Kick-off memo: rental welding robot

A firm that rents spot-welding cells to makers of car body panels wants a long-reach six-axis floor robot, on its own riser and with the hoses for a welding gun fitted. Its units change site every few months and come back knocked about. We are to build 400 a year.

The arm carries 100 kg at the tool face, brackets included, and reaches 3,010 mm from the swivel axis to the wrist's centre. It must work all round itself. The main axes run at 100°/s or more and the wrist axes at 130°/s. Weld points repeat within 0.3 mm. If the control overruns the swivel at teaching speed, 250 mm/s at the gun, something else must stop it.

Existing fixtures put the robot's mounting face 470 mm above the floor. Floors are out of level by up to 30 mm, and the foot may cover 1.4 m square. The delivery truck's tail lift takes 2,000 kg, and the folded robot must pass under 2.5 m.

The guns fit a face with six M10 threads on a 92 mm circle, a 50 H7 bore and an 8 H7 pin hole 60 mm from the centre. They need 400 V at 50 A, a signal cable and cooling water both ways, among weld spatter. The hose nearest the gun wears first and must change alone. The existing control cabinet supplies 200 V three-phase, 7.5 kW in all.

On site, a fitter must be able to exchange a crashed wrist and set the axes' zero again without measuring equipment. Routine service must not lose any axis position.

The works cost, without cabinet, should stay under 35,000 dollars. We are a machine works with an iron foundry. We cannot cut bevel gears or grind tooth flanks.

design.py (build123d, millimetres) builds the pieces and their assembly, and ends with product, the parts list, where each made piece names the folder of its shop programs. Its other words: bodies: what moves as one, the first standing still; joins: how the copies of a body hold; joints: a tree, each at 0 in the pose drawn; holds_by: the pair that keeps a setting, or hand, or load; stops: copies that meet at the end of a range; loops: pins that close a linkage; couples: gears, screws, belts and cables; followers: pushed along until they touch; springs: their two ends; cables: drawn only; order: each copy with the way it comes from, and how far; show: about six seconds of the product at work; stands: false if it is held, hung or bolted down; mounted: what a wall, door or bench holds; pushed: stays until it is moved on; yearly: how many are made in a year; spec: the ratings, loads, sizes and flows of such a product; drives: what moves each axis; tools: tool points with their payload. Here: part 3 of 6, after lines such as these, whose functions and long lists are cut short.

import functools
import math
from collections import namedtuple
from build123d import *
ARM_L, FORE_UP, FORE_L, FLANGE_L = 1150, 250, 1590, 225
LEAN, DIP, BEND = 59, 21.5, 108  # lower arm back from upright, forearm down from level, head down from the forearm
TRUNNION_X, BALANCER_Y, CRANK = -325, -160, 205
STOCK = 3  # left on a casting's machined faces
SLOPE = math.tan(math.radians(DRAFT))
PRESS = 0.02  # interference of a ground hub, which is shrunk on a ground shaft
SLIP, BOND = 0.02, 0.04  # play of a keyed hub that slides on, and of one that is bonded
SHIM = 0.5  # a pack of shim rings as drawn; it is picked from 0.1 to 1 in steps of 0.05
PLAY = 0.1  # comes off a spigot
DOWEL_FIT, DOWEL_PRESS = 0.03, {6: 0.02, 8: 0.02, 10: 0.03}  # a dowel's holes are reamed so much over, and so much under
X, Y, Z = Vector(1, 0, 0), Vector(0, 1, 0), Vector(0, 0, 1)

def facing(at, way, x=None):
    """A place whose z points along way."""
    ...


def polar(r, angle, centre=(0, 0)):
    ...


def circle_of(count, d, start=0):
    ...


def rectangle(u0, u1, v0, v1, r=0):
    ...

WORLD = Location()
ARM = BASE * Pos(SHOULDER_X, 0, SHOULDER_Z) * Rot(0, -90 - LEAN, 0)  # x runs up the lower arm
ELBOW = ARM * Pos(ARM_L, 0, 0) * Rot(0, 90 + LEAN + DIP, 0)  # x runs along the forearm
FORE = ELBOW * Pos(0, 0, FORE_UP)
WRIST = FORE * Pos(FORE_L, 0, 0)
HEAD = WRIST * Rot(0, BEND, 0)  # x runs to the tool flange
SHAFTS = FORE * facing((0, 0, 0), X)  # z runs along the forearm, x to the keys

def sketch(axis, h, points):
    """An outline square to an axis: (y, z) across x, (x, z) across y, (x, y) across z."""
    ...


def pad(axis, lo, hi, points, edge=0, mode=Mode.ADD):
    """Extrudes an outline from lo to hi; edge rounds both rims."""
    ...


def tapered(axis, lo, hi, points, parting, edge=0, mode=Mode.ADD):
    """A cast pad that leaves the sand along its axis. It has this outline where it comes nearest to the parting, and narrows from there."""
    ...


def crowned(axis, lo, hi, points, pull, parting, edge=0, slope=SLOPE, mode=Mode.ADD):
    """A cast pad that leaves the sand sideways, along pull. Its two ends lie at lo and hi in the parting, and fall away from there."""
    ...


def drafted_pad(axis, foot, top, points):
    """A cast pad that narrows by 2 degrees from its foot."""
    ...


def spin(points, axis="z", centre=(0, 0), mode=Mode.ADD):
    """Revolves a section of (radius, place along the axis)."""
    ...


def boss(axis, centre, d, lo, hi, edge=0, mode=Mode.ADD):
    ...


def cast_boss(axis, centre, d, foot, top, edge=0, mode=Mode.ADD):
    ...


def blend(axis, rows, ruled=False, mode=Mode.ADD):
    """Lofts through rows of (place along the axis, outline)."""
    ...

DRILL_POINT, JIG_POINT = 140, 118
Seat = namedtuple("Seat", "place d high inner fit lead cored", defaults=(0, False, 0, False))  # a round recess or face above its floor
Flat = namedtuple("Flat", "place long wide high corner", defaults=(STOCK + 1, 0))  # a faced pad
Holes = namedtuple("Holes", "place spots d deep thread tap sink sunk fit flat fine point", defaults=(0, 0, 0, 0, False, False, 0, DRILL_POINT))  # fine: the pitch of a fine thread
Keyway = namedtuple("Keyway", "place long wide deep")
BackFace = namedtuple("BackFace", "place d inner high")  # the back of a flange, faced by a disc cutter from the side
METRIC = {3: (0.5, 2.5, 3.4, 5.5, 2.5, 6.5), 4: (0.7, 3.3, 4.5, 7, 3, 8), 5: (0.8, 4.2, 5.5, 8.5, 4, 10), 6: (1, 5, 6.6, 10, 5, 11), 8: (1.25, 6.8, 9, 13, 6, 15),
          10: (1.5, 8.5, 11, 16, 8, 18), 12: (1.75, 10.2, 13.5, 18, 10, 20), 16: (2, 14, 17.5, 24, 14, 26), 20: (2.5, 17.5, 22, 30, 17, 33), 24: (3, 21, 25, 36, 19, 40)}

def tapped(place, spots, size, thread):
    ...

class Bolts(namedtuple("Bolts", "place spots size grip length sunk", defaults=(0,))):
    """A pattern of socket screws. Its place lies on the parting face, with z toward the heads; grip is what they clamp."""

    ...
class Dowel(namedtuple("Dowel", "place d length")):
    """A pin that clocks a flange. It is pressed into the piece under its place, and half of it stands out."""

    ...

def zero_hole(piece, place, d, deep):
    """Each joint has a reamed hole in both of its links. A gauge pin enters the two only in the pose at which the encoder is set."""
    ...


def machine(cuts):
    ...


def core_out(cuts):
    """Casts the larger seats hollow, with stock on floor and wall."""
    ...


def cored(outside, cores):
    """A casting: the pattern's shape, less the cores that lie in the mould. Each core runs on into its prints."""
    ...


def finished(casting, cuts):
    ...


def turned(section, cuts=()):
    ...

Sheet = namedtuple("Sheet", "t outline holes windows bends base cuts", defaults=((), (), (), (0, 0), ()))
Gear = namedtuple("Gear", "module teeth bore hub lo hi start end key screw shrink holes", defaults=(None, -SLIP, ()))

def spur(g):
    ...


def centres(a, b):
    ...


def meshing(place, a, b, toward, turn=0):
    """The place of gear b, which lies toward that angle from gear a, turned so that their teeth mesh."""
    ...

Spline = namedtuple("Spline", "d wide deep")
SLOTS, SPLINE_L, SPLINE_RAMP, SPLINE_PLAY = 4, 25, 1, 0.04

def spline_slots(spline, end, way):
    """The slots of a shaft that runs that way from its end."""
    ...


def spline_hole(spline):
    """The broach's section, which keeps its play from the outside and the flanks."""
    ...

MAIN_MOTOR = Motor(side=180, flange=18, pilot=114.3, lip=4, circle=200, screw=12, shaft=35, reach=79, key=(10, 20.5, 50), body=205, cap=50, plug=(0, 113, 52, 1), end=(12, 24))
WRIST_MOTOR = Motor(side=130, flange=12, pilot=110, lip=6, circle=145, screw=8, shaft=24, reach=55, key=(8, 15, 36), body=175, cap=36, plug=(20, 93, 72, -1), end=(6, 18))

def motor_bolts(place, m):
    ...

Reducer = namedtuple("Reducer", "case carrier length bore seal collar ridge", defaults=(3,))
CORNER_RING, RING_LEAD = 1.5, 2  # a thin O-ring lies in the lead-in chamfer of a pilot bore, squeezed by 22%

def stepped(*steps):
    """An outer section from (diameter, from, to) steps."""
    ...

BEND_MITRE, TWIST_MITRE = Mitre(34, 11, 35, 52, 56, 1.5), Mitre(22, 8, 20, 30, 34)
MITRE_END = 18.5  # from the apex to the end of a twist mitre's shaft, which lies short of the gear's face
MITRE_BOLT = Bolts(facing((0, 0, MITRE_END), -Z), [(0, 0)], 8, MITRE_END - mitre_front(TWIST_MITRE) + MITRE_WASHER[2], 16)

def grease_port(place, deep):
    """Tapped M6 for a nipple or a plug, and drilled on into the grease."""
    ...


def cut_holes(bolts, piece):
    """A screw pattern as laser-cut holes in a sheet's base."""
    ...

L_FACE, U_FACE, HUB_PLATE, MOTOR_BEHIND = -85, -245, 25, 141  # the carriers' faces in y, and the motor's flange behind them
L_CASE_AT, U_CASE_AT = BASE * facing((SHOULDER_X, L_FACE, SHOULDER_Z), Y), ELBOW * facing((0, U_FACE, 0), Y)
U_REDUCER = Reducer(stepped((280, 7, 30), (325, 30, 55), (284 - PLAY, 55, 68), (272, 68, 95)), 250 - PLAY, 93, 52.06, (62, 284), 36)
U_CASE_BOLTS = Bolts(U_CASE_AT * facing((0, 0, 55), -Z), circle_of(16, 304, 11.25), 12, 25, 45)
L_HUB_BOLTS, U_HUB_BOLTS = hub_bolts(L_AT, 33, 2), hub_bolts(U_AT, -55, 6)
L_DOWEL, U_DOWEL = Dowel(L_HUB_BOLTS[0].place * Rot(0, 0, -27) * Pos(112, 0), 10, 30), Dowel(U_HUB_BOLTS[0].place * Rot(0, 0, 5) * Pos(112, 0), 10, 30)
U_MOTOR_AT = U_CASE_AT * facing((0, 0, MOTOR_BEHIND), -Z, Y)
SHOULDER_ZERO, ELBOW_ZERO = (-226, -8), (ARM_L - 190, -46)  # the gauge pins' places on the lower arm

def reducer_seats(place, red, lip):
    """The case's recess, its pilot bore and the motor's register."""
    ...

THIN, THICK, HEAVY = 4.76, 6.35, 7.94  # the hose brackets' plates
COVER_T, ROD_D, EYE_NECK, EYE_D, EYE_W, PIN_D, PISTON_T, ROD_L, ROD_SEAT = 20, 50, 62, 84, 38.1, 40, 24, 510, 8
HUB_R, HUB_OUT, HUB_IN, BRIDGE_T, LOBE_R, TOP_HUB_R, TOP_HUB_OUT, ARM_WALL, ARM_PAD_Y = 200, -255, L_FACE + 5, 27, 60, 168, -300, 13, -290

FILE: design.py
# along the arm, near face, far face, front, back, chamfer
BEAM = [(20, -232, -86, -194, 50, 40), (170, -256, -85, -200, 68, 42), (330, -263, -86, -190, 82, 40), (500, -270, -92, -167, 96, 38), (680, -276, -101, -137, 110, 36), (850, -282, -112, -109, 122, 34)]
NECK = [BEAM[-1], (925, -284, -170, -104, 126, 28), (966, -286, -238, -110, 130, 15), (1100, -294, -244, -150, 152, 15)]
KIDNEY = [(*polar(r, a), c) for r, a, c in ((184, -38, 12), (186, -65, 150), (186, -95, 150), (186, -125, 150), (186, -155, 150), (186, 175, 150), (184, 145, 100), (160, 113, 14), (66, 116, 8), (66, 160, 50), (66, -150, 50), (66, -100, 50), (66, -46, 8))]
SPOKE_WINDOW = [(*polar(r, a), c) for r, a, c in ((182, -15, 14), (184, 15, 120), (184, 45, 100), (168, 74, 14), (66, 69, 8), (66, 30, 40), (68, -6, 8))]
# The crank's flanks run on along the hub, so that a band beside each window ties its outer cheek to the rim.
CRANK_FLANK = [(*polar(HUB_R - 2, 12), 10), (*polar(HUB_R + 12, 36), 150), (88, 177, 40), (46, CRANK + LOBE_R, LOBE_R - 4)]
ROD_SLOT_R = 30  # in the corners of the slot for the balancer's rod
PIN_HEAD_AT = ARM * facing((0, HUB_OUT, CRANK), -Y)
HUB_LEDGES = (153, 273)
ARM_PARTING, TOP_HUB_PARTING = -184, -260  # toward the elbow the parting steps down with the neck
HUB_RIBS, HUB_RIB_Y, HUB_RECESS_R, HUB_BOSS_D = [5 + 120 * k for k in range(3)], TOP_HUB_OUT + 9, 138, 92
LUG_X, LUG_Y, LUG_Z = 268, -30, -75  # the middle of the face of the lug on the far side
PIN_BOLTS = Bolts(PIN_HEAD_AT, circle_of(8, 84, 22.5), 8, 10, 25)
PIN_L = -100 - HUB_OUT
CRANK_PIN = [(0, -PIN_L), ((PIN_D - PRESS) / 2, -PIN_L, -1.5), ((PIN_D - PRESS) / 2, 0), (52, 0), (52, 10, -1), (30, 10), (28, 14), (0, 14)]
CRANK_PIN_CUTS = [PIN_BOLTS.clear(PIN_HEAD_AT)]
PLUG_SEATS = Bolts(ARM * facing((0, HUB_OUT + 5, 0), -Y), circle_of(6, 48), 8, 0, 10)
ARM_BRACKETS_AT = ARM * facing((0, ARM_PAD_Y, 0), -Y)
LOWER_BRACKET_BOLTS = Bolts(ARM_BRACKETS_AT, [(371, -78), (398, 52)], 8, THICK, 20)
UPPER_BRACKET_BOLTS = Bolts(ARM_BRACKETS_AT, [(658, -62), (925, -62)], 8, THICK, 20)

ARM_MILLING = [Seat(facing((0, HUB_IN, 0), Y), 300, STOCK + 1), Seat(facing((0, L_FACE, 0), Y), 270, 5, fit=True, lead=1), Flat(facing((LUG_X, LUG_Y, LUG_Z), Y), 76, 76),
               Seat(facing((ARM_L, U_FACE + 5, 0), Y), 280, STOCK + 1), Seat(facing((ARM_L, U_FACE, 0), Y), 250, 5, fit=True, lead=1, cored=True), L_DOWEL.hole(ARM, True), U_DOWEL.hole(ARM, True),
               Seat(ARM.inverse() * PIN_HEAD_AT, 108, STOCK + 1), Holes(ARM.inverse() * PIN_HEAD_AT, [(0, 0)], PIN_D, HUB_IN - HUB_OUT, fit=True), PIN_BOLTS.tapped(ARM),
               Seat(ARM.inverse() * PLUG_SEATS.place, 84, 5 + STOCK), PLUG_SEATS.tapped(ARM),
               *[Seat(ARM.inverse() * b.place * Pos(*s), 56, STOCK + 1) for b in (LOWER_BRACKET_BOLTS, UPPER_BRACKET_BOLTS) for s in b.spots], LOWER_BRACKET_BOLTS.tapped(ARM), UPPER_BRACKET_BOLTS.tapped(ARM),
               *[Holes(ARM.inverse() * b.place * Pos(0, 0, b.grip + b.sunk), b.spots, METRIC[b.size][5], b.sunk, flat=True) for b in (*L_HUB_BOLTS, *U_HUB_BOLTS)]]
ARM_DRILLING = [Holes(ARM.inverse() * b.place * facing((0, 0, -5), -Z), [(u, -v) for u, v in b.spots], METRIC[b.size][2], b.grip + b.sunk + 6) for b in (*L_HUB_BOLTS, *U_HUB_BOLTS)]
# The large holes are opened on the carriers' side, for the heads of the screws that hold the arm on the mill.
ARM_SINKS = [holes._replace(place=holes.place * Pos(0, 0, STOCK + 1), d=23, deep=17, point=JIG_POINT) for holes in ARM_DRILLING[1::2]]
RIB_HOLES = tapped(facing((ARM_L, HUB_RIB_Y, 0), -Y), [polar(116, a) for a in HUB_RIBS], 6, 12)
ARM_ZERO_HOLES = [zero_hole(WORLD, facing((SHOULDER_ZERO[0], HUB_IN - 2, SHOULDER_ZERO[1]), Y), 8, 20), zero_hole(WORLD, facing((ELBOW_ZERO[0], -287, ELBOW_ZERO[1]), -Y), 8, 72)]


def beam_section(row, wall=0):
    x, near, far, front, back, c = row
    near, far, front, back, c = near + wall, far - wall, front + wall, back - wall, c - 0.6 * wall
    r, ridge = min(c, 14), min(ARM_PARTING, far - 0.6 * c - 7)
    side = lambda z, way: [(near, z + way * c, r), (near + c, z + way * (ridge - near - c) * SLOPE, r), (ridge, z), (far - 0.6 * c, z + way * (far - 0.6 * c - ridge) * SLOPE, r), (far, z + way * 0.6 * c, r)]
    return x, side(front, 1) + side(back, -1)[::-1]


STOP_TAB, STOP_TAB_Y = [(-150, -104, 5), (-240, -92, 8), (-252, 30, 8), (-170, 28, 5)], -112  # meets the stop blocks, where they are fitted


@functools.cache
def lower_arm_outside():
    with BuildPart() as arm:
        blend("x", [beam_section(row) for row in BEAM])
        blend("x", [beam_section(row) for row in NECK], True)
        spin([(0, HUB_IN + STOCK), (146, HUB_IN + STOCK), (148, HUB_IN - 1), (HUB_R, HUB_IN - 1, -3), (HUB_R + 2, ARM_PARTING), (HUB_R + 1.5, -205, 22), (140, HUB_OUT + 2, 60), (0, HUB_OUT + 2)], "y")
        tapered("y", HUB_OUT + 4, HUB_IN - 3, CRANK_FLANK + [(-x, z, r) for x, z, r in CRANK_FLANK[::-1]], ARM_PARTING, 5)  # the balancer's crank
        tapered("y", STOP_TAB_Y - 4, HUB_IN - 2, STOP_TAB, STOP_TAB_Y - 4, 4)
        crowned("z", LUG_Z - 31, LUG_Z + 31, [(LUG_X - 26, -92), (LUG_X - 24, LUG_Y + STOCK), (LUG_X + 22, LUG_Y + STOCK), (LUG_X + 70, -92)], "y", -92)
        extrude(facing((887, -141, 14), Vector(58, 75, 0), Z) * sketch("z", -4, rectangle(-46, 46, -34, 34, 16)), 7, taper=45)  # a raised pad below the elbow
        spin([(0, U_FACE + 5 + STOCK), (136, U_FACE + 5 + STOCK), (138, U_FACE + 4), (TOP_HUB_R + 1.5, U_FACE + 4, -2.5), (TOP_HUB_R + 2, TOP_HUB_PARTING), (TOP_HUB_R, TOP_HUB_OUT, 14), (0, TOP_HUB_OUT)], "y", (ARM_L, 0))
        for bolts in (LOWER_BRACKET_BOLTS, UPPER_BRACKET_BOLTS):
            for x, z in bolts.spots:
                tapered("y", ARM_PAD_Y - STOCK, -240, rectangle(x - 22, x + 22, z - 14, z + 14, 4), -240)
        cast_boss("y", (975, 12), 41, -300, -200, mode=Mode.SUBTRACT)
        cast_boss("y", (ARM_L, 0), 2 * HUB_RECESS_R, TOP_HUB_OUT - 1, HUB_RIB_Y, mode=Mode.SUBTRACT)
        for rib in HUB_RIBS:  # a pocket for each group of screws leaves three broad ribs
            half = [(HUB_RECESS_R - 2, 14, 130), (HUB_RECESS_R - 2, 42, 9), (96, 42, 9), (94, 29, 6), (63, 25, 10)]
            outline = [(*polar(r, rib + 60 + side * a, (ARM_L, 0)), c) for side in (1, -1) for r, a, c in half[::side]]
            tapered("y", HUB_RIB_Y - 1, U_FACE - HUB_PLATE - 6, outline, HUB_RIB_Y - 1, mode=Mode.SUBTRACT)
        cast_boss("y", (ARM_L, 0), HUB_BOSS_D, HUB_RIB_Y + 1, TOP_HUB_OUT - 1, 2)
        cast_boss("y", (0, 0), 116, HUB_OUT + 10, HUB_OUT - STOCK, 5)
        cast_boss("y", (0, CRANK), 106, HUB_OUT + 10, HUB_OUT - STOCK)
        core_out(ARM_MILLING)
    return arm.part


@functools.cache
def lower_arm_cores():
    plate = L_FACE - HUB_PLATE - 2
    with BuildPart() as core:  # one core forms the beam's hollow, the room in the hub and the rod's slot, and has a print at each window
        blend("x", [beam_section(row, ARM_WALL) for row in [(110, -250, -85, -196, 60, 42), *BEAM[2:]]])
        blend("x", [beam_section(row, ARM_WALL) for row in (NECK[0], (922, -284, -172, -104, 126, 28))], True)
        spin([(0, plate), (HUB_R - 20, plate, -7), (HUB_R - 18, -192), (130, HUB_OUT + BRIDGE_T), (0, HUB_OUT + BRIDGE_T)], "y")
        tapered("y", HUB_OUT + BRIDGE_T + 3, plate - 2, rectangle(-230, 230, 112, 300), ARM_PARTING, ROD_SLOT_R)
        for window in (KIDNEY, SPOKE_WINDOW):
            tapered("y", -290, -150, window, ARM_PARTING)
        tapered("y", -310, -240, rectangle(473, 597, -61, 5, 33), ARM_PARTING)
        cast_boss("y", (765, 12), 51, -140, -70)
        for group in HUB_LEDGES:  # scalloped ledges beside the screws that the kidney window shows
            pad("y", plate - 8, plate + 2, [polar(r, group + a) for r, angles in ((118, range(-44, 45, 11)), (HUB_R - 14, range(44, -45, -11))) for a in angles], mode=Mode.SUBTRACT)
            for k in range(-3, 4):
                boss("y", polar(112, group + 11 * k), 28, plate - 8, plate)
        cast_boss("y", (0, CRANK), 74, HUB_OUT + 10, BALANCER_Y - EYE_W / 2 - 2, 3, Mode.SUBTRACT)
        cast_boss("y", (0, CRANK), 73, plate + 5, BALANCER_Y + EYE_W / 2 + 2, 3, Mode.SUBTRACT)
        for end in (HUB_OUT - 30, HUB_IN + 25):
            cast_boss("y", (0, CRANK), PIN_D - 2 * STOCK, ARM_PARTING, end)
    return {"hollow": core.part}


@functools.cache
def lower_arm_casting():
    return cored(lower_arm_outside(), lower_arm_cores())


def make_lower_arm():
    return finished(lower_arm_casting(), ARM_SINKS + [*ARM_DRILLING, RIB_HOLES, *ARM_ZERO_HOLES, *ARM_MILLING])


def make_crank_pin():
    return turned(CRANK_PIN, CRANK_PIN_CUTS)


# ---------------------------------------------------------------- elbow casing and wrist drive
BOX_REAR, BOX_FACE, DECK_UP = 205, 345, 412  # the gearbox, along the forearm, and its top
IN_GEAR = (4, 8, 22)  # set screws
R_GEAR, R_PINION = Gear(2, 57, 60, 80, 0, 30, 0, 16, (8, 33.3), IN_GEAR), Gear(2, 33, 24, 40, 7, 105, 85, 105, (8, 15.3))
B_GEAR, B_PINION = Gear(2, 52, 35, 52, 0, 28, 0, 18, (5, 18.8), IN_GEAR), Gear(2, 38, 24, 40, 7, 77, 55, 77, (8, 15.3))
T_GEAR, T_PINION = Gear(2, 52, 20, 36, 0, 26, 0, 18, (5, 12.3), IN_GEAR), Gear(2, 38, 24, 40, 7, 56, 25, 47, (8, 15.3))
# The bend and twist pinions are clamped through a washer, and bend their motors' shafts with 33 N m at most. The long roll pinion is clamped through a tail pin,
# which runs in a needle bearing in the gearbox's front wall.
PINION_WASHER_T, TAIL_D, TAIL_BORE, TAIL_BEARING, TAIL_BEARING_W, TAIL_FLOOR = 4, 18, 24, 115, 12, 100
PINION_WASHER = [(0, 0), (17, 0, -0.5), (17, PINION_WASHER_T, -0.5), (0, PINION_WASHER_T)]
PINION_WASHER_CUTS = [Holes(Pos(0, 0, PINION_WASHER_T), [(0, 0)], METRIC[6][2], PINION_WASHER_T + 2)]
TAIL_START, TAIL_END, TAIL_SEAT = R_PINION.hi - 30, TAIL_BEARING + TAIL_BEARING_W + 0.5, R_PINION.bore / 2
TAIL_PIN = [(0, TAIL_START), (TAIL_SEAT, TAIL_START, -0.5), (TAIL_SEAT, R_PINION.hi), (16, R_PINION.hi), (16, R_PINION.hi + 3, -0.5), (TAIL_D / 2, R_PINION.hi + 3), (TAIL_D / 2, TAIL_END, -1), (0, TAIL_END)]
TAIL_PIN_CUTS = [Holes(Pos(0, 0, TAIL_END), [(0, 0)], METRIC[6][2], TAIL_END - TAIL_START + 1, sink=METRIC[6][5], sunk=TAIL_END - TAIL_FLOOR)]
R_START, B_START, THRUST_T = 292, 262, 4  # where the gears sit; a needle thrust bearing lies between the twist gear and the bend shaft's faced end
T_START = B_START - THRUST_T - PLAY - T_GEAR.hi  # the twist gear sets its shaft's end play
MOTOR_FACE = SHAFTS * Pos(0, 0, BOX_REAR)
WRIST_STAGES = {"Roll": (R_GEAR, R_PINION, -33, -90), "Bend": (B_GEAR, B_PINION, 90, 0), "Twist": (T_GEAR, T_PINION, 213, -90)}  # gear, pinion, where its motor stands, where its plug points
PINION_AT = {name: meshing(MOTOR_FACE, gear, pinion, toward) for name, (gear, pinion, toward, _) in WRIST_STAGES.items()}
MOTOR_AT = {name: MOTOR_FACE * Pos(*polar(centres(gear, pinion), toward)) * Rot(0, 0, plug) for name, (gear, pinion, toward, plug) in WRIST_STAGES.items()}
ROOT_AT, ROOT_D, ROOT_T, ROOT_SPIGOT, LOBE_UP = SHAFTS * Pos(0, 0, BOX_FACE), 216, 22, 130, 88
ROOT_WASHER_T, ROOT_LOBE_R = 2.5, 44
ROOT_BOLTS = Bolts(ROOT_AT, circle_of(10, 192, 18), 12, ROOT_T + ROOT_WASHER_T, 40)
LOBE_BOLTS = Bolts(ROOT_AT, [polar(34, a, (LOBE_UP, 0)) for a in (-45, 0, 45)], 6, ROOT_T, 30)
ROOT_DOWEL = Dowel(ROOT_AT * Pos(-94, 0), 10, 30)
DECK_AT, DECK_PAD_Y = ELBOW * Pos(0, 0, DECK_UP), 34
DECK_BOLTS = Bolts(DECK_AT, [(x, DECK_PAD_Y + y) for x in (222, 270) for y in (-34, 34)], 8, THICK, 16)
ELBOW_ARM_AT = ELBOW * facing((BOX_FACE, 0, 0), X, Y)
ELBOW_ARM_BOLTS = Bolts(ELBOW_ARM_AT, [(-152, 152), (-152, 214)], 10, THICK, 20)
RAIL_Y = 160
RAIL_AT = ELBOW * facing((0, RAIL_Y, 0), Y)
RAIL_BOLTS = Bolts(RAIL_AT, [(240, -215), (310, -215)], 8, THICK, 16)
CASING_NIPPLES = [ELBOW * facing((275, RAIL_Y, 180), Y), ELBOW * facing((-112, U_FACE + MOTOR_BEHIND, 0), Y)]  # gearbox, elbow reducer
CASING_PLUGS = [ELBOW * facing((BOX_FACE, -16, 72), X), ELBOW * facing((112, U_FACE + MOTOR_BEHIND, 0), Y)]
CASING_MILLING = [*reducer_seats(ELBOW.inverse() * U_CASE_AT, U_REDUCER, 13), U_CASE_BOLTS.tapped(ELBOW), motor_bolts(U_MOTOR_AT, MAIN_MOTOR).tapped(ELBOW),
                  Flat(facing((BOX_FACE, -20, 226), X), 380, 336), Seat(facing((BOX_FACE - 24, 0, FORE_UP), X), ROOT_SPIGOT, 24, fit=True, lead=RING_LEAD), ROOT_BOLTS.tapped(ELBOW), ROOT_DOWEL.hole(ELBOW), LOBE_BOLTS.tapped(ELBOW), ELBOW_ARM_BOLTS.tapped(ELBOW),
                  Flat(facing((268, RAIL_Y, 199), Y), 132, 80, 2 * STOCK), Flat(Pos(247, DECK_PAD_Y, DECK_UP), 90, 122, 2 * STOCK)]
# Four of the forearm's threads run through, for the screws that hold the casing on the mill. The forearm's screws get thread sealant.
FIXTURE_HOLES = Holes(ELBOW.inverse() * ROOT_AT * Pos(0, 0, STOCK), [ROOT_BOLTS.spots[k] for k in (2, 5, 6, 9)], 8, 34)
CASING_FLANGE, SIDE_WALL, HARNESS_WINDOW = (-177, -157), (-178, -158), 50
HARNESS_WINDOW_AT = ELBOW * facing((176, SIDE_WALL[0], 160), -Y)
CASING_DRILLING = [Holes(facing((0, CASING_FLANGE[0] - 1, 0), -Y), [polar(190, a) for a in range(75, 286, 15)], 14, 25), DECK_BOLTS.tapped(ELBOW), RAIL_BOLTS.tapped(ELBOW), zero_hole(ELBOW, ARM * facing((ELBOW_ZERO[0], CASING_FLANGE[0], ELBOW_ZERO[1]), -Y), 8, 14),
                   *[grease_port(ELBOW.inverse() * p, deep) for p, deep in zip(CASING_NIPPLES + CASING_PLUGS, (28, 36, 34, 36))], Holes(ELBOW.inverse() * HARNESS_WINDOW_AT, [(0, 0)], HARNESS_WINDOW, SIDE_WALL[1] - SIDE_WALL[0] + 1)]
PAD_HALF, PAD_CORNER = 64, 24  # the wrist motors' pads, which are cast with full stock
CASING_PARTING, CASING_SPLIT = BOX_REAR + 2, -167  # the gearbox is drafted along x, and the reducer's housing along y
BRACE_Y = U_FACE + MOTOR_BEHIND - 2  # the gearbox's braces end short of the elbow motor's seat
MOTOR_PADS = [Flat(ELBOW.inverse() * at * Rot(180, 0, 0), 2 * PAD_HALF + 2, 2 * PAD_HALF + 2, STOCK + 1, PAD_CORNER + 1) for at in MOTOR_AT.values()]
TAIL_SEAT_HOLE = Holes(ELBOW.inverse() * MOTOR_AT["Roll"] * facing((0, 0, TAIL_BEARING - 1), -Z), [(0, 0)], TAIL_BORE, TAIL_BEARING_W + 3, fit=True, point=JIG_POINT)  # in line with the motor's register
MOTOR_BORING = [cut for at in MOTOR_AT.values() for cut in (Seat(ELBOW.inverse() * at * facing((0, 0, 21), -Z), WRIST_MOTOR.pilot, 21, fit=True, lead=RING_LEAD), motor_bolts(at, WRIST_MOTOR).tapped(ELBOW))] + [TAIL_SEAT_HOLE]


# The gearbox narrows from the three motors' pads to the forearm's flange. Its underside steps up over the folded lower arm.
GEARBOX_REAR = [(-178, 90, 18), (-118, 88, 16), (-88, 4, 30), (50, 4, 70), (146, 110, 56), (132, 408, 44), (-48, 408, 30), (-70, 340, 26), (-178, 328, 44)]
GEARBOX_FRONT = [(-154, 102, 18), (-112, 98, 16), (-80, 46, 30), (40, 46, 70), (114, 124, 56), (100, 402, 62), (-42, 402, 30), (-62, 334, 26), (-128, 312, 80)]
GEARBOX_WALL = 13


def gearbox_section(x, wall=0):
    share, outline = (x - CASING_PARTING) / (BOX_FACE + STOCK - CASING_PARTING), []
    points = [[a + share * (b - a) for a, b in zip(rear, front)] for rear, front in zip(GEARBOX_REAR, GEARBOX_FRONT)]
    for before, (y, z, r), after in zip([points[-1], *points], points, [*points[1:], points[0]]):
        a, b = Z.cross(Vector(y - before[0], z - before[1]).normalized()), Z.cross(Vector(after[0] - y, after[1] - z).normalized())
        inward = (a + b) * wall / (1 + a.dot(b))
        outline.append((y + inward.X, z + inward.Y, r - math.copysign(wall, a.cross(b).Z)))
    return x, outline


@functools.cache
def casing_outside():
    rear, front = CASING_PARTING, BOX_FACE + STOCK
    with BuildPart() as casing:
        spin([(0, -232), (177, -232, -3), (178, CASING_FLANGE[0]), (209.8, CASING_FLANGE[0], -2), (210, CASING_SPLIT), (209.8, CASING_FLANGE[1], -2), (179, CASING_FLANGE[1]), (176, -147), (150, -141), (133, -132), (128, U_FACE + MOTOR_BEHIND + STOCK), (0, U_FACE + MOTOR_BEHIND + STOCK)], "y")
        tapered("y", *SIDE_WALL, [(-20, 120), (2, 206, 10), (rear + 1, 298), (rear + 1, 94), (120, 94)], CASING_SPLIT)
        blend("x", [gearbox_section(x) for x in (rear, front)], True)
        for _, y, z in (p.place.position for p in MOTOR_PADS):
            tapered("x", BOX_REAR - STOCK, rear, rectangle(y - PAD_HALF, y + PAD_HALF, z - PAD_HALF, z + PAD_HALF, PAD_CORNER), rear)
        cast_boss("x", (0, FORE_UP), ROOT_D + 2 * (front - rear) * SLOPE, rear, front)
        # The shelf under the motors and a rib below it brace the gearbox against the back of the reducer's housing. A web joins them, and runs on round the elbow
        crowned("z", 80, 104, [(70, CASING_SPLIT), (rear, CASING_SPLIT), (rear, 30), (182, 30, 20), (119, BRACE_Y, 30), (71, BRACE_Y)], "y", CASING_SPLIT)
        crowned("z", 6, 36, [(110, CASING_SPLIT), (rear, CASING_SPLIT), (rear, 0), (186, 0, 20), (152, BRACE_Y, 24), (111, BRACE_Y)], "y", CASING_SPLIT)
        crowned("z", 10, 90, [(150, CASING_SPLIT), (rear, CASING_SPLIT), (rear, -60), (190, -60, 8), (182, -134, 24), (151, -140)], "y", CASING_SPLIT)
        tapered("y", CASING_SPLIT, -130, [(110, -70, 5), (156, -70, 50), (192, 60), (192, 92), (110, 92)], CASING_SPLIT)
        tapered("x", rear, front, rectangle(-175, -120, 130, 238, 14), rear)  # pads for the hose arm, the rail and the deck
        crowned("y", 110, RAIL_Y + STOCK + 2, [(rear, 163), (328, 166, 8), (328, 232, 8), (rear, 235)], "x", rear)
        crowned("z", DECK_UP - 28, DECK_UP + STOCK + 1.5, [(rear, DECK_PAD_Y - 52), (286, DECK_PAD_Y - 50, 8), (286, DECK_PAD_Y + 50, 8), (rear, DECK_PAD_Y + 52)], "x", rear)
    return casing.part


@functools.cache
def casing_cores():
    rear, front = BOX_REAR + 22, BOX_FACE - 29
    with BuildPart() as gearbox:  # it stands on the three motors' bores, and the forearm's bore holds it down
        blend("x", [gearbox_section(x, GEARBOX_WALL) for x in (rear, front)], True)
        tapered("x", rear, front, rectangle(-159, -110, 145, 223, 12), rear)  # behind the pads for the hose arm and the rail
        tapered("x", rear, 298, rectangle(90, 140, 176, 222, 12), rear)
        tapered("x", rear, 286, rectangle(DECK_PAD_Y - 48, DECK_PAD_Y + 48, DECK_UP - 22, DECK_UP), rear, mode=Mode.SUBTRACT)  # under the deck's screws
        cast_boss("x", tuple((ELBOW.inverse() * MOTOR_AT["Roll"]).position)[1:], 40, front - 4, BOX_REAR + TAIL_BEARING - 1)
        cast_boss("x", (0, FORE_UP), ROOT_SPIGOT - 2 * STOCK + 1, front - 4, BOX_FACE + 45)
        for at in MOTOR_AT.values():
            cast_boss("x", tuple((ELBOW.inverse() * at).position)[1:], WRIST_MOTOR.pilot - 2 * STOCK + 1, rear, BOX_REAR - 45)
            cast_boss("x", tuple((ELBOW.inverse() * at).position)[1:], WRIST_MOTOR.pilot + 3, BOX_REAR + 30, BOX_REAR + 19)
    with BuildPart() as bore:  # for the elbow reducer
        spin([(0, -262), (161, -262), (159.5, U_FACE + 55 - STOCK), (139.7, U_FACE + 55 - STOCK), (138.8, U_FACE + 98), (124, U_FACE + 98), (114, U_FACE + 112), (54, U_FACE + 112), (52.8, -78), (0, -78)], "y")
    return {"gearbox": gearbox.part, "reducer_bore": bore.part}


@functools.cache
def casing_casting():
    return cored(casing_outside(), casing_cores())


def make_elbow_casing():
    return finished(casing_casting(), CASING_DRILLING + CASING_MILLING + MOTOR_PADS + MOTOR_BORING + [FIXTURE_HOLES])


def make_roll_gear():
    return spur(R_GEAR)


def make_roll_pinion():
    return spur(R_PINION)


def make_tail_pin():
    return turned(TAIL_PIN, TAIL_PIN_CUTS)


def make_pinion_washer():
    return turned(PINION_WASHER, PINION_WASHER_CUTS)


def make_bend_gear():
    return spur(B_GEAR)


def make_bend_pinion():
    return spur(B_PINION)


def make_twist_gear():
    return spur(T_GEAR)


def make_twist_pinion():
    return spur(T_PINION)


# ---------------------------------------------------------------- forearm and its three shafts
R_FACE = FORE_L - 198  # the roll reducer's output, along the forearm
BELL_AT, BELL_END, BELL_D, FORE_WALL, FRONT_BEARING = 1250, R_FACE - 42, 178, 10, 1259
R_AT = FORE * facing((R_FACE, 0, 0), -X)
R_REDUCER = Reducer(stepped((146, 8, 20), (BELL_D, 20, 42), (146 - PLAY, 42, 95)), 132 - PLAY, 93, 76.06, (49, 146), 70)
R_RATIO, B_RATIO, T_RATIO = 73, 101, 57
R_CASE_BOLTS = Bolts(R_AT * facing((0, 0, 42), -Z), circle_of(16, 162, 11.25), 8, 22, 40)
R_INPUT = [(30 + SLIP / 2, 40), (38, 40), (38, 92), (30 + SLIP / 2, 92, -0.5)]
FLOAT = 0.6  # end play of the front bearing, as the aluminium tube grows more than the roll shaft
BELL_NIPPLE, BELL_PLUG = (SHAFTS * Rot(0, 0, a) * facing((BELL_D / 2, 0, R_FACE - 97), X) for a in (-60, -120))
HANGER_AT = FORE * facing((1130, 78, 0), Y)
HANGER_BOLTS = Bolts(HANGER_AT, [(-18, 0), (18, 0)], 8, THICK, 20)
BELL_ZERO, NECK_ZERO = FORE * facing((BELL_END - 14, -100, 0), -Y), FORE * facing((R_FACE + 10, -84, 0), -Y)  # two pads in line, for a gauge with two pins
BELL_FILLER, NECK_ZERO_SCREWS = Bolts(BELL_ZERO, [(0, 0)], 8, 0, 10), Bolts(NECK_ZERO, [(0, 10), (0, -10)], 4, 0, 6)  # a plug closes one hole, and two screws beside the other hold the gauge
FOREARM_MILLING = [Seat(SHAFTS.inverse() * ROOT_AT * Rot(180, 0, 0), 276, 12 + 2 * STOCK, ROOT_SPIGOT - PLAY, fit=True), Seat(facing((0, 0, BOX_FACE - 12), -Z), ROOT_SPIGOT + 8, 2 * STOCK, 80), Seat(facing((0, 0, BOX_FACE + 18), -Z), 95, 30, fit=True, lead=1),
                   Seat(Pos(0, 0, BELL_END), BELL_D + 8, 2 * STOCK, 130), Seat(Pos(0, 0, R_FACE - 97), 146, 97 - 42, fit=True, lead=1, cored=True), Seat(Pos(0, 0, FRONT_BEARING - FLOAT), 95, R_FACE - 97 - FRONT_BEARING + FLOAT, fit=True, lead=1), R_CASE_BOLTS.tapped(SHAFTS), ROOT_DOWEL.hole(SHAFTS, True),
                   BackFace(facing((0, 0, BOX_FACE + ROOT_T), -Z), 276, 167, 6)]
FOREARM_DRILLING = [*[Holes(facing((0, 0, BOX_FACE - 2 * STOCK), -Z), [(u, -v) for u, v in b.spots], METRIC[b.size][2], ROOT_T + 4 * STOCK) for b in (ROOT_BOLTS, LOBE_BOLTS)], HANGER_BOLTS.tapped(SHAFTS), BELL_FILLER.tapped(SHAFTS), zero_hole(SHAFTS, BELL_ZERO, 6, 22),
                    tapped(facing((0, 93, 1272), Y), [(-30, 0), (0, 0), (30, 0)], 6, 9), *[grease_port(SHAFTS.inverse() * p, 46) for p in (BELL_NIPPLE, BELL_PLUG)]]
# The wrist is built and shimmed on the bench. Its two driving mitres sit on short spindles, one inside the other, in a sleeve that goes into the neck from behind.
# Each spindle ends in a splined coupling, in which its long shaft slides: so the wrist comes off with its eight screws, and the forearm is free to grow.
# Along the forearm, from the wrist's centre:
NECK_BEARING_W, NECK_BEARING_D, NECK_BEARINGS, SPINDLE_NOSE = 14, 62, (-74, -124), -42
BEND_SPLINE, TWIST_SPLINE, END_WASHER, CIRCLIP, SHAFT_GAP = Spline(35, 6, 2), Spline(19, 5, 2), (20.1, 28, 1.5), (19, 1.2), 2.5
SPINDLE_TAIL = NECK_BEARINGS[1] - SPLINE_L
TWIST_STEP = SPINDLE_TAIL - END_WASHER[2] - PLAY
TWIST_TAIL = TWIST_STEP - SPLINE_L
SPINDLES = SHAFTS * Pos(0, 0, FORE_L)
T_END = FORE_L + TWIST_TAIL - SHAFT_GAP
CIRCLIP_AT = T_END - SPLINE_L - 1.5 - CIRCLIP[1]
B_END = CIRCLIP_AT - END_WASHER[2]
# Long shafts: stock diameter and bore, from, to, ground seats (diameter, from, to), ground bores, keyways (width, length, depth, middle), a spline at the front end, grooves, and the ends' chamfer
Shaft = namedtuple("Shaft", "d bore start end seats bores keys spline grooves lead", defaults=(None, (), 0.2))
COLLAR_T, THIN_BEARING_W, R_END = 5, 7, R_FACE - 40
B_SEAL = R_END - 1 - THIN_BEARING_W  # a lip seal in the roll shaft's mouth closes the reducer's grease room; it goes on over a fitting sleeve, after the bend shaft's floating bearing
B_BEARINGS = (R_START + 1, B_SEAL - 1 - THIN_BEARING_W)
INBOARD = 134  # a second, sealed bearing so far inside each end holds the twist shaft straight: it whirls above 6,000 rpm and turns at 2,280; the bend shaft at 4,900 and 2,440
R_SHAFT = Shaft(61, 46, R_START, R_END, [(60, R_START, BOX_FACE + 18 + COLLAR_T), (60, FRONT_BEARING - COLLAR_T, R_END)], [(47, R_START, B_BEARINGS[0] + THIN_BEARING_W), (47, B_BEARINGS[1] - FLOAT, R_END)], [(8, 22, 4, R_START + 16), (8, 36, 4, R_FACE - 66)])
B_NECK = B_END - SPLINE_L
NEEDLE_SEATS = [(26, z, z + wide) for z, wide in ((B_START, 12), (B_START + INBOARD, 16), (B_END - INBOARD - 16, 16), (B_NECK - 16, 16))]  # no keyway or spline lies over one
NEEDLE_RELIEFS = [(26 + PLAY, a[2], b[1]) for a, b in (NEEDLE_SEATS[:2], NEEDLE_SEATS[2:])] + [(26 + PLAY, B_NECK, B_END)]
B_SHAFT = Shaft(36, 25.2, B_START, B_END, [(35, B_START, B_BEARINGS[0] + THIN_BEARING_W), (35, B_BEARINGS[1], B_END)], NEEDLE_SEATS + NEEDLE_RELIEFS, [(5, 14, 1.9, B_START + 21)], BEND_SPLINE)
T_SHAFT = Shaft(20, 0, T_START, T_END, [], [], [(5, 20, 3, T_START + 13)], TWIST_SPLINE, [(CIRCLIP[0], CIRCLIP_AT, CIRCLIP_AT + 1.3)], lead=0.5)
CROSS_X, CHEEK_FLOOR, CHEEK_TOP_Y, CARTRIDGE_L = 110, 92, 122, 54
CROSS_SHAFT = Shaft(24, 0, MITRE_END, 119, [(20, MITRE_END, CHEEK_FLOOR - CARTRIDGE_L + 9), (20, CHEEK_FLOOR - 3, 119)], [], [(5, 12, 3, 26), (5, 16, 3, 109)], lead=0.5)
# A tube's step is too low for a bearing's rounded corner: a collar lies between them, with its sharp edge on the step.
ROLL_COLLAR = [(30 + SLIP, 0, -0.5), (34, 0, -0.5), (34, COLLAR_T, -0.5), (30 + SLIP, COLLAR_T)]
# The lip seals run on hardened sleeves, which go on after them. The rear one also fills the room between the roll gear and its bearing.
SEAL_D, SEAL_SLEEVE_L = 70, BOX_FACE - R_START - R_GEAR.hi
SEAL_SLEEVE = [(30 + BOND / 2, 0, -0.5), (SEAL_D / 2, 0, -1.5), (SEAL_D / 2, SEAL_SLEEVE_L, -1.5), (30 + BOND / 2, SEAL_SLEEVE_L, -0.5)]
# A driving mitre's thrust goes through its shims to its spindle's collar. The twist spindle passes it through a needle thrust bearing to the bend spindle, and that through its front bearing to the sleeve.
NECK_BORE, NECK_FIT_END, SLEEVE_FLANGE, SLEEVE_FLANGE_T, NECK_FACE = 72, -112, 96, 8, R_FACE - FORE_L
SLEEVE_NOSE, SLEEVE_SEAT, SLEEVE_STEP = NECK_BEARINGS[0] + NECK_BEARING_W, NECK_FACE + SLEEVE_FLANGE_T, NECK_BEARINGS[1] + NECK_BEARING_W
NECK_SLEEVE = [(32, NECK_FACE + PLAY, -0.5), ((SLEEVE_FLANGE - PLAY) / 2, NECK_FACE + PLAY), ((SLEEVE_FLANGE - PLAY) / 2, SLEEVE_SEAT, -0.5), ((NECK_BORE - SLIP) / 2, SLEEVE_SEAT), ((NECK_BORE - SLIP) / 2, SLEEVE_NOSE, -1), (NECK_BEARING_D / 2, SLEEVE_NOSE, -0.5),
               (NECK_BEARING_D / 2, NECK_BEARINGS[0]), (28, NECK_BEARINGS[0]), (28, SLEEVE_STEP), (NECK_BEARING_D / 2, SLEEVE_STEP), (NECK_BEARING_D / 2, NECK_BEARINGS[1] - 1), (32, NECK_BEARINGS[1] - 4)]

NECK_SLEEVE_BOLTS = Bolts(SPINDLES * facing((0, 0, SLEEVE_SEAT), -Z), circle_of(4, 84, 45), 4, 3.5, 10, SLEEVE_FLANGE_T - PLAY - 3.5)
NECK_SLEEVE_CUTS = [NECK_SLEEVE_BOLTS.clear(SPINDLES)]
BEND_COLLAR, TWIST_COLLAR = -BEND_MITRE.back - SHIM, -TWIST_MITRE.back - SHIM
BEND_SPINDLE = [(13, SPINDLE_TAIL), (BEND_SPLINE.d / 2, SPINDLE_TAIL, -0.5), (17.5, SLEEVE_NOSE), (21.5, SLEEVE_NOSE, -0.3), (21.5, BEND_COLLAR, -0.3), (17.5, BEND_COLLAR), (17.5, SPINDLE_NOSE, -0.3), (13, SPINDLE_NOSE, -0.3)]
BEND_SPINDLE_CUTS = [Flat(facing((BEND_MITRE.bore / 2 - BEND_MITRE.flat, 0, SPINDLE_NOSE), X), 2 * (SPINDLE_NOSE + BEND_MITRE.back), 40), *spline_slots(BEND_SPLINE, SPINDLE_TAIL, 1)]
TWIST_SPINDLE = [(0, TWIST_TAIL), (TWIST_SPLINE.d / 2, TWIST_TAIL, -0.5), (TWIST_SPLINE.d / 2, TWIST_STEP - SPLINE_RAMP), (10, TWIST_STEP), (10, SPINDLE_NOSE + THRUST_T), (16, SPINDLE_NOSE + THRUST_T, -0.3), (16, TWIST_COLLAR, -0.3), (10, TWIST_COLLAR), (10, -MITRE_END, -0.5), (0, -MITRE_END)]
TWIST_SPINDLE_CUTS = [Keyway(facing((10, 0, -26), X), 12, 5, 3), *spline_slots(TWIST_SPLINE, TWIST_TAIL, 1), MITRE_BOLT.tapped(Rot(180, 0, 0))]
MITRE_SPACER = rectangle((TWIST_MITRE.bore + PLAY) / 2, 12.5, TWIST_MITRE.back + SHIM, CHEEK_FLOOR - CARTRIDGE_L, -0.3)
# A coupling sets its spindle's end play, and is fixed by a set screw on a slot's floor, which is reached through a hole in the sleeve. The long shaft is 20 deep in it, with 2.5 of room.
Coupling = namedtuple("Coupling", "spline d lo hi")
ENGAGED, COUPLING_SCREW = 20, (4, 6)
BEND_COUPLING, TWIST_COUPLING = COUPLINGS = Coupling(BEND_SPLINE, 43, B_END - FORE_L - ENGAGED, NECK_BEARINGS[1]), Coupling(TWIST_SPLINE, 28, T_END - FORE_L - ENGAGED, TWIST_STEP)


def over_coupling_screw(c, r):
    return facing((r, 0, c.hi - SPLINE_L / 2), X)


NECK_SLEEVE_DRILLING = [Holes(over_coupling_screw(c, NECK_BORE / 2), [(0, 0)], 6, 6) for c in COUPLINGS]


def coupling_cuts(c):
    return [tapped(over_coupling_screw(c, c.d / 2), [(0, 0)], COUPLING_SCREW[0], 8)]


def coupling_blank(c):
    bore, mouth = c.spline.d / 2 - c.spline.deep + 0.5, c.spline.d / 2 + 0.75
    return [(bore, c.lo, bore - mouth), (c.d / 2, c.lo, -0.5), (c.d / 2, c.hi, -0.5), (mouth, c.hi), (mouth, c.hi - 4), (bore, c.hi - 4, -0.5)]


def coupling(c):
    hole = Pos(0, 0, c.lo) * spline_hole(c.spline)
    with BuildPart() as sleeve:
        spin(coupling_blank(c))
        extrude(hole, c.hi - c.lo, mode=Mode.SUBTRACT)
        machine(coupling_cuts(c))
    return sleeve.part


def keyways(shaft):
    seat = shaft.seats[0][0] if shaft.seats else shaft.d
    return [Keyway(facing((seat / 2, 0, middle), X), long, wide, deep) for wide, long, deep, middle in shaft.keys]


def slots(shaft):
    return spline_slots(shaft.spline, shaft.end, -1) if shaft.spline else []


def spline_ramp(shaft):
    """A shaft that is its bearings' raceway is necked for its spline, and a ramp leads the needles up."""
    return [(shaft.d / 2, shaft.end - SPLINE_L), (shaft.spline.d / 2, shaft.end - SPLINE_L + SPLINE_RAMP)] if shaft.spline and not shaft.seats else []


def keys(shaft):
    return [cut.place * Pos(0, 0, -cut.deep) for cut in keyways(shaft)]


def shaft_ends(shaft):
    """The lead-in chamfers, as (radius at the end face, z there, which way the shaft runs, 1 outside or -1 in the bore)."""
    size = lambda steps, z, plain: next((d for d, lo, hi in steps if lo <= z <= hi), plain) / 2
    ends = [(shaft.start, 1)] + [(shaft.end, -1)] * (not spline_ramp(shaft))
    return [(size(shaft.seats, z, shaft.d), z, way, 1) for z, way in ends] + [(size(shaft.bores, z, 0), z, way, -1) for z, way in ends if size(shaft.bores, z, 0)]


def long_shaft(shaft):
    lead = shaft.lead
    with BuildPart() as piece:
        spin(rectangle(shaft.bore / 2, shaft.d / 2, shaft.start, shaft.end))
        for d, lo, hi in [*shaft.seats, *shaft.grooves]:
            spin(rectangle(d / 2, shaft.d, lo, hi), mode=Mode.SUBTRACT)
        for d, lo, hi in shaft.bores:
            boss("z", (0, 0), d, lo, hi, mode=Mode.SUBTRACT)
        for r, z, way, side in shaft_ends(shaft) if lead else []:
            spin([(r - side * lead, z), (r + side * lead, z), (r + side * lead, z + 2 * way * lead)], mode=Mode.SUBTRACT)
        if spline_ramp(shaft):
            spin([*spline_ramp(shaft), (shaft.spline.d / 2, shaft.end), (shaft.d, shaft.end), (shaft.d, shaft.end - SPLINE_L)], mode=Mode.SUBTRACT)
        machine(keyways(shaft) + slots(shaft))
    return piece.part


@functools.cache
def forearm_casting():
    flange = BOX_FACE + ROOT_T + STOCK
    outside = [(ROOT_SPIGOT / 2 + STOCK, BOX_FACE - 12 - STOCK), (ROOT_SPIGOT / 2 + STOCK, BOX_FACE - STOCK), (ROOT_D / 2, BOX_FACE - STOCK), (ROOT_D / 2, flange, 2), (82, flange, 5), (82, 490, 100), (71, 550, 100), (69, 940), (70, 944), (69, 948), (68, 1136), (69, 1140), (68, 1144), (67, BELL_AT - 8, 5), (BELL_D / 2, BELL_AT, 8), (BELL_D / 2, BELL_END + STOCK)]
    inside = [(44, BELL_END + STOCK), (44, FRONT_BEARING - 10), (67 - FORE_WALL, BELL_AT - 14, 10), (71 - FORE_WALL, 550, 100), (82 - FORE_WALL - 2, 490, 100), (82 - FORE_WALL - 2, flange + 20, 10), (44, flange + 6), (44, BOX_FACE - 12 - STOCK)]
    with BuildPart() as forearm:
        spin(outside + inside)
        pad("z", BOX_FACE - STOCK, flange, [(76, -ROOT_LOBE_R), (LOBE_UP + ROOT_LOBE_R, -ROOT_LOBE_R, ROOT_LOBE_R), (LOBE_UP + ROOT_LOBE_R, ROOT_LOBE_R, ROOT_LOBE_R), (76, ROOT_LOBE_R)])  # the lobe
        drafted_pad("y", -60, -78, rectangle(-16, 16, 1098, 1162, 6))
        drafted_pad("y", 72, 93, rectangle(-42, 42, 1260, 1284, 4))
        drafted_pad("y", 80, 100, rectangle(-12, 12, BELL_END - 26, BELL_END - 2, 3))
        core_out(FOREARM_MILLING)
    return forearm.part


def make_forearm():
    return finished(forearm_casting(), FOREARM_DRILLING + FOREARM_MILLING)


def make_roll_shaft():
    return long_shaft(R_SHAFT)


def make_bend_shaft():
    return long_shaft(B_SHAFT)


def make_twist_shaft():
    return long_shaft(T_SHAFT)


def make_roll_shaft_collar():
    return turned(ROLL_COLLAR)


def make_seal_sleeve():
    return turned(SEAL_SLEEVE)


def make_neck_sleeve():
    return turned(NECK_SLEEVE, NECK_SLEEVE_CUTS + NECK_SLEEVE_DRILLING)


def make_bend_spindle():
    return turned(BEND_SPINDLE, BEND_SPINDLE_CUTS)


def make_twist_spindle():
    return turned(TWIST_SPINDLE, TWIST_SPINDLE_CUTS)


def make_bend_coupling():
    return coupling(BEND_COUPLING)


def make_twist_coupling():
    return coupling(TWIST_COUPLING)


def make_mitre_spacer():
    return turned(MITRE_SPACER)


# ---------------------------------------------------------------- wrist
BLOCK_R, BLOCK_HALF, NECK_R, NECK_FLANGE_T, RING_R, RING_IN, RING_OUT, NOSE_X, NOSE_HALF, T_FACE = 66, 58, 47, 24, 108, -70, -135, 152, 78, 203
NECK_BOLTS = Bolts(R_AT * Rot(180, 0, 0), circle_of(8, 114, 22.5), 10, NECK_FLANGE_T, 40)
NECK_DOWEL = Dowel(NECK_BOLTS.place * Pos(57, 0), 6, 20)
B_AT, B_CASE_AT = WRIST * facing((0, -BLOCK_HALF, 0), -Y), HEAD * facing((0, -BLOCK_HALF, 0), -Y)
B_REDUCER = Reducer(stepped((160 - PLAY, 12, 38), (190, 38, 54), (156, 54, 68)), 128, 70, 35.06, (30, 160), 40)
B_CARRIER_BOLTS = Bolts(B_AT, circle_of(10, 104, 18), 10, 66, 80, 4)
B_CASE_BOLTS = Bolts(B_CASE_AT * Pos(0, 0, 38), circle_of(12, 175, 15), 8, 16, 30)
B_INPUT_AT = WRIST * facing((0, -BLOCK_HALF, 0), -Y, -X)
B_SHOULDER = BEND_MITRE.back + SHIM - BLOCK_HALF  # the mitre gear's shims lie on it
B_INPUT = [(0, -28), (17.5, -28, -0.5), (17.5, B_SHOULDER), (21, B_SHOULDER), (21, 1.5), (17.5, 1.5), (17.5, 66), (0, 66)]
T_AT = HEAD * facing((T_FACE, 0, 0), -X)
T_REDUCER = Reducer(stepped((142, 4, 35), (160, 35, 51), (100 - PLAY, 51, 57)), 114, 40, 20.06, (54, 100), 24, 1.5)
T_CASE_BOLTS = Bolts(T_AT * facing((0, 0, 51), -Z), circle_of(8, 144, 22.5), 8, 16, 30)
T_APEX = T_FACE - CROSS_X
T_INPUT = [(0, 10), (10, 10), (10, 57.2), (13, 57.2), (13, T_APEX + TWIST_COLLAR), (10, T_APEX + TWIST_COLLAR), (10, T_APEX - MITRE_END, -0.5), (0, T_APEX - MITRE_END)]
# A cartridge goes in and comes out whole, with both its gears: its screws are reached through the cross gear, which also has two threads for a puller.
CARTRIDGE_SPOTS = circle_of(4, 63, 45)
CROSS_GEAR = Gear(2.5, 44, 20, 28, 0, 21, 7, 21, (5, 12.3), shrink=PRESS, holes=(Holes(Pos(0, 0, 21), CARTRIDGE_SPOTS, 14, 15), tapped(Pos(0, 0, 21), circle_of(2, 63, 90), 8, 17)))
CROSS_FRAME = HEAD * facing((0, 0, 0), Y)
FIRST_CROSS_TURN = 180 - BEND + 360 / TWIST_MITRE.teeth
FIRST_CROSS_AT = CROSS_FRAME * Rot(0, 0, FIRST_CROSS_TURN)
SECOND_CROSS_AT = meshing(CROSS_FRAME, CROSS_GEAR, CROSS_GEAR, 0, FIRST_CROSS_TURN) * Rot(0, 0, -360 / CROSS_GEAR.teeth)
T_INPUT_TURN = 180 / TWIST_MITRE.teeth - (CROSS_FRAME.inverse() * SECOND_CROSS_AT).orientation.Z
T_MITRE_AT = HEAD * facing((CROSS_X, 0, 0), X, Y) * Rot(0, 0, T_INPUT_TURN)
T_INPUT_AT, T_INPUT_KEYWAY = T_MITRE_AT * facing((0, 0, T_APEX), -Z), Keyway(facing((10, 0, T_APEX - 26), X), 12, 5, 3)
CARTRIDGES = [CROSS_FRAME * Pos(x, 0, CHEEK_FLOOR) for x in (0, CROSS_X)]
CARTRIDGE_BOLTS = [Bolts(p, CARTRIDGE_SPOTS, 5, 6, 16) for p in CARTRIDGES]
CARTRIDGE = [(18.5, -CARTRIDGE_L, -0.5), (25, -CARTRIDGE_L, -1), (25, 0), (38, 0), (38, 6, -0.5), (18.5, 6, -0.5), (18.5, -3), (16, -3), (16, 9 - CARTRIDGE_L), (18.5, 9 - CARTRIDGE_L)]
CARTRIDGE_CUTS = [CARTRIDGE_BOLTS[0].clear(CARTRIDGES[0])]
CHEEK_R = 73
GEAR_COVER_AT = CROSS_FRAME * Pos(0, 0, CHEEK_TOP_Y)
GEAR_COVER_BOLTS = Bolts(GEAR_COVER_AT, [polar(67, a) for a in (90, 150, 210, 270)] + [polar(67, a, (CROSS_X, 0)) for a in (90, 30, -30, -90)], 5, 6.35, 16)
GEAR_COVER = Sheet(6.35, rectangle(-CHEEK_R - 3, CROSS_X + CHEEK_R + 3, -CHEEK_R - 3, CHEEK_R + 3, CHEEK_R + 3), cut_holes(GEAR_COVER_BOLTS, GEAR_COVER_AT))
ROUND_COVER_AT = HEAD * facing((0, RING_OUT, 0), -Y)
ROUND_COVER_BOLTS = Bolts(ROUND_COVER_AT, circle_of(4, 203, 70), 5, 4, 16, 4)
COVER_RIM, COVER_TOP, COVER_LIP, COVER_BORE, COVER_BOSS_D = 8, 22, 5, 191, 22
COVER_PORT = Pos(*polar(83, 21), COVER_TOP - 2)  # on a boss that stands out of the cover's slope
ROUND_COVER_FACING = [Seat(facing((0, 0, 0), -Z), 2 * RING_R + 22, COVER_LIP + 2 * STOCK, COVER_BORE - 2 * PLAY, fit=True), Seat(facing((0, 0, -COVER_LIP), -Z), COVER_BORE + 10, 2 * STOCK, 156)]
ROUND_COVER_CUTS = [ROUND_COVER_BOLTS.clear(ROUND_COVER_AT), tapped(Pos(0, 0, COVER_RIM), [polar(101.5, a) for a in (115, 184, 295)], 5, 10), grease_port(COVER_PORT, 24)]  # three jacking holes
FLANGE_AT, TOOL_AT = HEAD * facing((T_FACE, 0, 0), X), HEAD * facing((FLANGE_L, 0, 0), X)
FLANGE_T, FLANGE_DOWEL_SPOT = FLANGE_L - T_FACE, polar(52, 14)
FLANGE_BOLTS = Bolts(FLANGE_AT, circle_of(6, 94, 30), 10, FLANGE_T - 11, 25, 11)
FLANGE_DOWEL = Dowel(FLANGE_AT * facing((*FLANGE_DOWEL_SPOT, 0), -Z), 6, 20)  # tight in the flange, as the twist reducer's case covers its carrier's back
TOOL_SPOTS, TOOL_BORE, TOOL_BORE_DEEP, TOOL_PIN = circle_of(6, 92), 50, 8, polar(60, 0)  # the tool's face: six M10 on 92, a 50 H7 bore and an 8 H7 dowel hole
TOOL_FLOOR, TOOL_SUNK, TOOL_WASHER_T = 26, 12, 2  # the tool bracket's floor, and its counterbores
TOOL_BOLTS, TOOL_DOWEL = Bolts(TOOL_AT, TOOL_SPOTS, 10, TOOL_FLOOR - TOOL_SUNK + TOOL_WASHER_T, 35), Dowel(TOOL_AT * Pos(*TOOL_PIN), 8, 16)
NOSE_PAD_Y, NOSE_PAD_IN, NOSE_SIDE_Y = -108, -84, -96  # the T-shaped pad reaches over the twist reducer, and carries the gauge for the flange
NOSE_ZERO, FLANGE_ZERO = HEAD * facing((194, NOSE_PAD_Y, 0), -Y), HEAD * facing((T_FACE + FLANGE_T / 2, -67.5, 0), -Y)
TOOL_FLANGE = [(0, -4), (30 - PLAY / 2, -4, -0.5), (30 - PLAY / 2, 0), (67.5, 0, -0.5), (67.5, FLANGE_T, -1), (TOOL_BORE / 2, FLANGE_T, -1), (TOOL_BORE / 2, FLANGE_T - TOOL_BORE_DEEP), (0, FLANGE_T - TOOL_BORE_DEEP)]
TOOL_FLANGE_DRILLING = [zero_hole(FLANGE_AT, FLANGE_ZERO, 6, 6)]
TOOL_FLANGE_CUTS = [FLANGE_BOLTS.clear(FLANGE_AT), TOOL_BOLTS.tapped(FLANGE_AT, FLANGE_T), Holes(Pos(0, 0, FLANGE_T), [TOOL_PIN], 8, 10, fit=True), Holes(Pos(0, 0, FLANGE_T), [FLANGE_DOWEL_SPOT], FLANGE_DOWEL.d - DOWEL_PRESS[FLANGE_DOWEL.d], FLANGE_T + 2, fit=True)]
# The mitre chamber is greased from the neck's far side, which the head leaves open, and the old grease leaves at the front.
NECK_NIPPLE, NECK_PLUG = WRIST * facing((-100, NECK_R, 0), Y), WRIST * facing((BLOCK_R, 0, 0), X)
# An inlet and an outlet each for the twist reducer and the cross gears, and one port for the bend reducer, whose other is in the round cover. They are flush: a nipple takes a plug's place for greasing.
HEAD_PLUGS = [HEAD * facing((x, y, side * z), Z * side) for x, y, z in ((141, 0, NOSE_HALF), (CROSS_X / 2, 108, CHEEK_R)) for side in (-1, 1)] + [HEAD * Rot(0, 25, 0) * facing((-RING_R, -103, 0), -X)]
BEND_ZERO_X = -118
FILLER = Bolts(HEAD * facing((BEND_ZERO_X, -118, 0), -Y), [(0, 0)], 8, 0, 10)  # closes the hole for the gauge pin, which enters the neck when the wrist is straight
NOSE_FILLER = Bolts(NOSE_ZERO, [(0, 0)], 8, 0, 10)
SUPPORT_D, SUPPORT_W, SUPPORT_SEAL_W = 72, 12, 7
WRIST_BASE_MILLING = [Seat(facing((-203, 0, 0), -X), 160, 2 * STOCK), Seat(facing((-198, 0, 0), -X), 132, 5, fit=True, lead=1), NECK_DOWEL.hole(WRIST, True),
                      Seat(facing((SLEEVE_FLANGE_T - 198, 0, 0), -X), SLEEVE_FLANGE, SLEEVE_FLANGE_T, fit=True, lead=RING_LEAD), Seat(facing((NECK_FIT_END, 0, 0), -X), NECK_BORE, NECK_FIT_END - SLEEVE_SEAT, fit=True, lead=1), NECK_SLEEVE_BOLTS.tapped(WRIST),
                      Seat(facing((0, -BLOCK_HALF, 0), -Y), 140, STOCK + 1, 56), Seat(facing((0, -44, 0), -Y), 74, 14, fit=True, lead=RING_LEAD), B_CARRIER_BOLTS.tapped(WRIST),
                      BackFace(facing((NECK_FLANGE_T - 198, 0, 0), -X), 160, 2 * NECK_R + 2.5, 6), Seat(facing((0, BLOCK_HALF, 0), Y), 140, STOCK + 1, 56), Seat(facing((0, BLOCK_HALF - SUPPORT_W - SUPPORT_SEAL_W, 0), Y), SUPPORT_D, SUPPORT_W + SUPPORT_SEAL_W, fit=True, lead=1)]
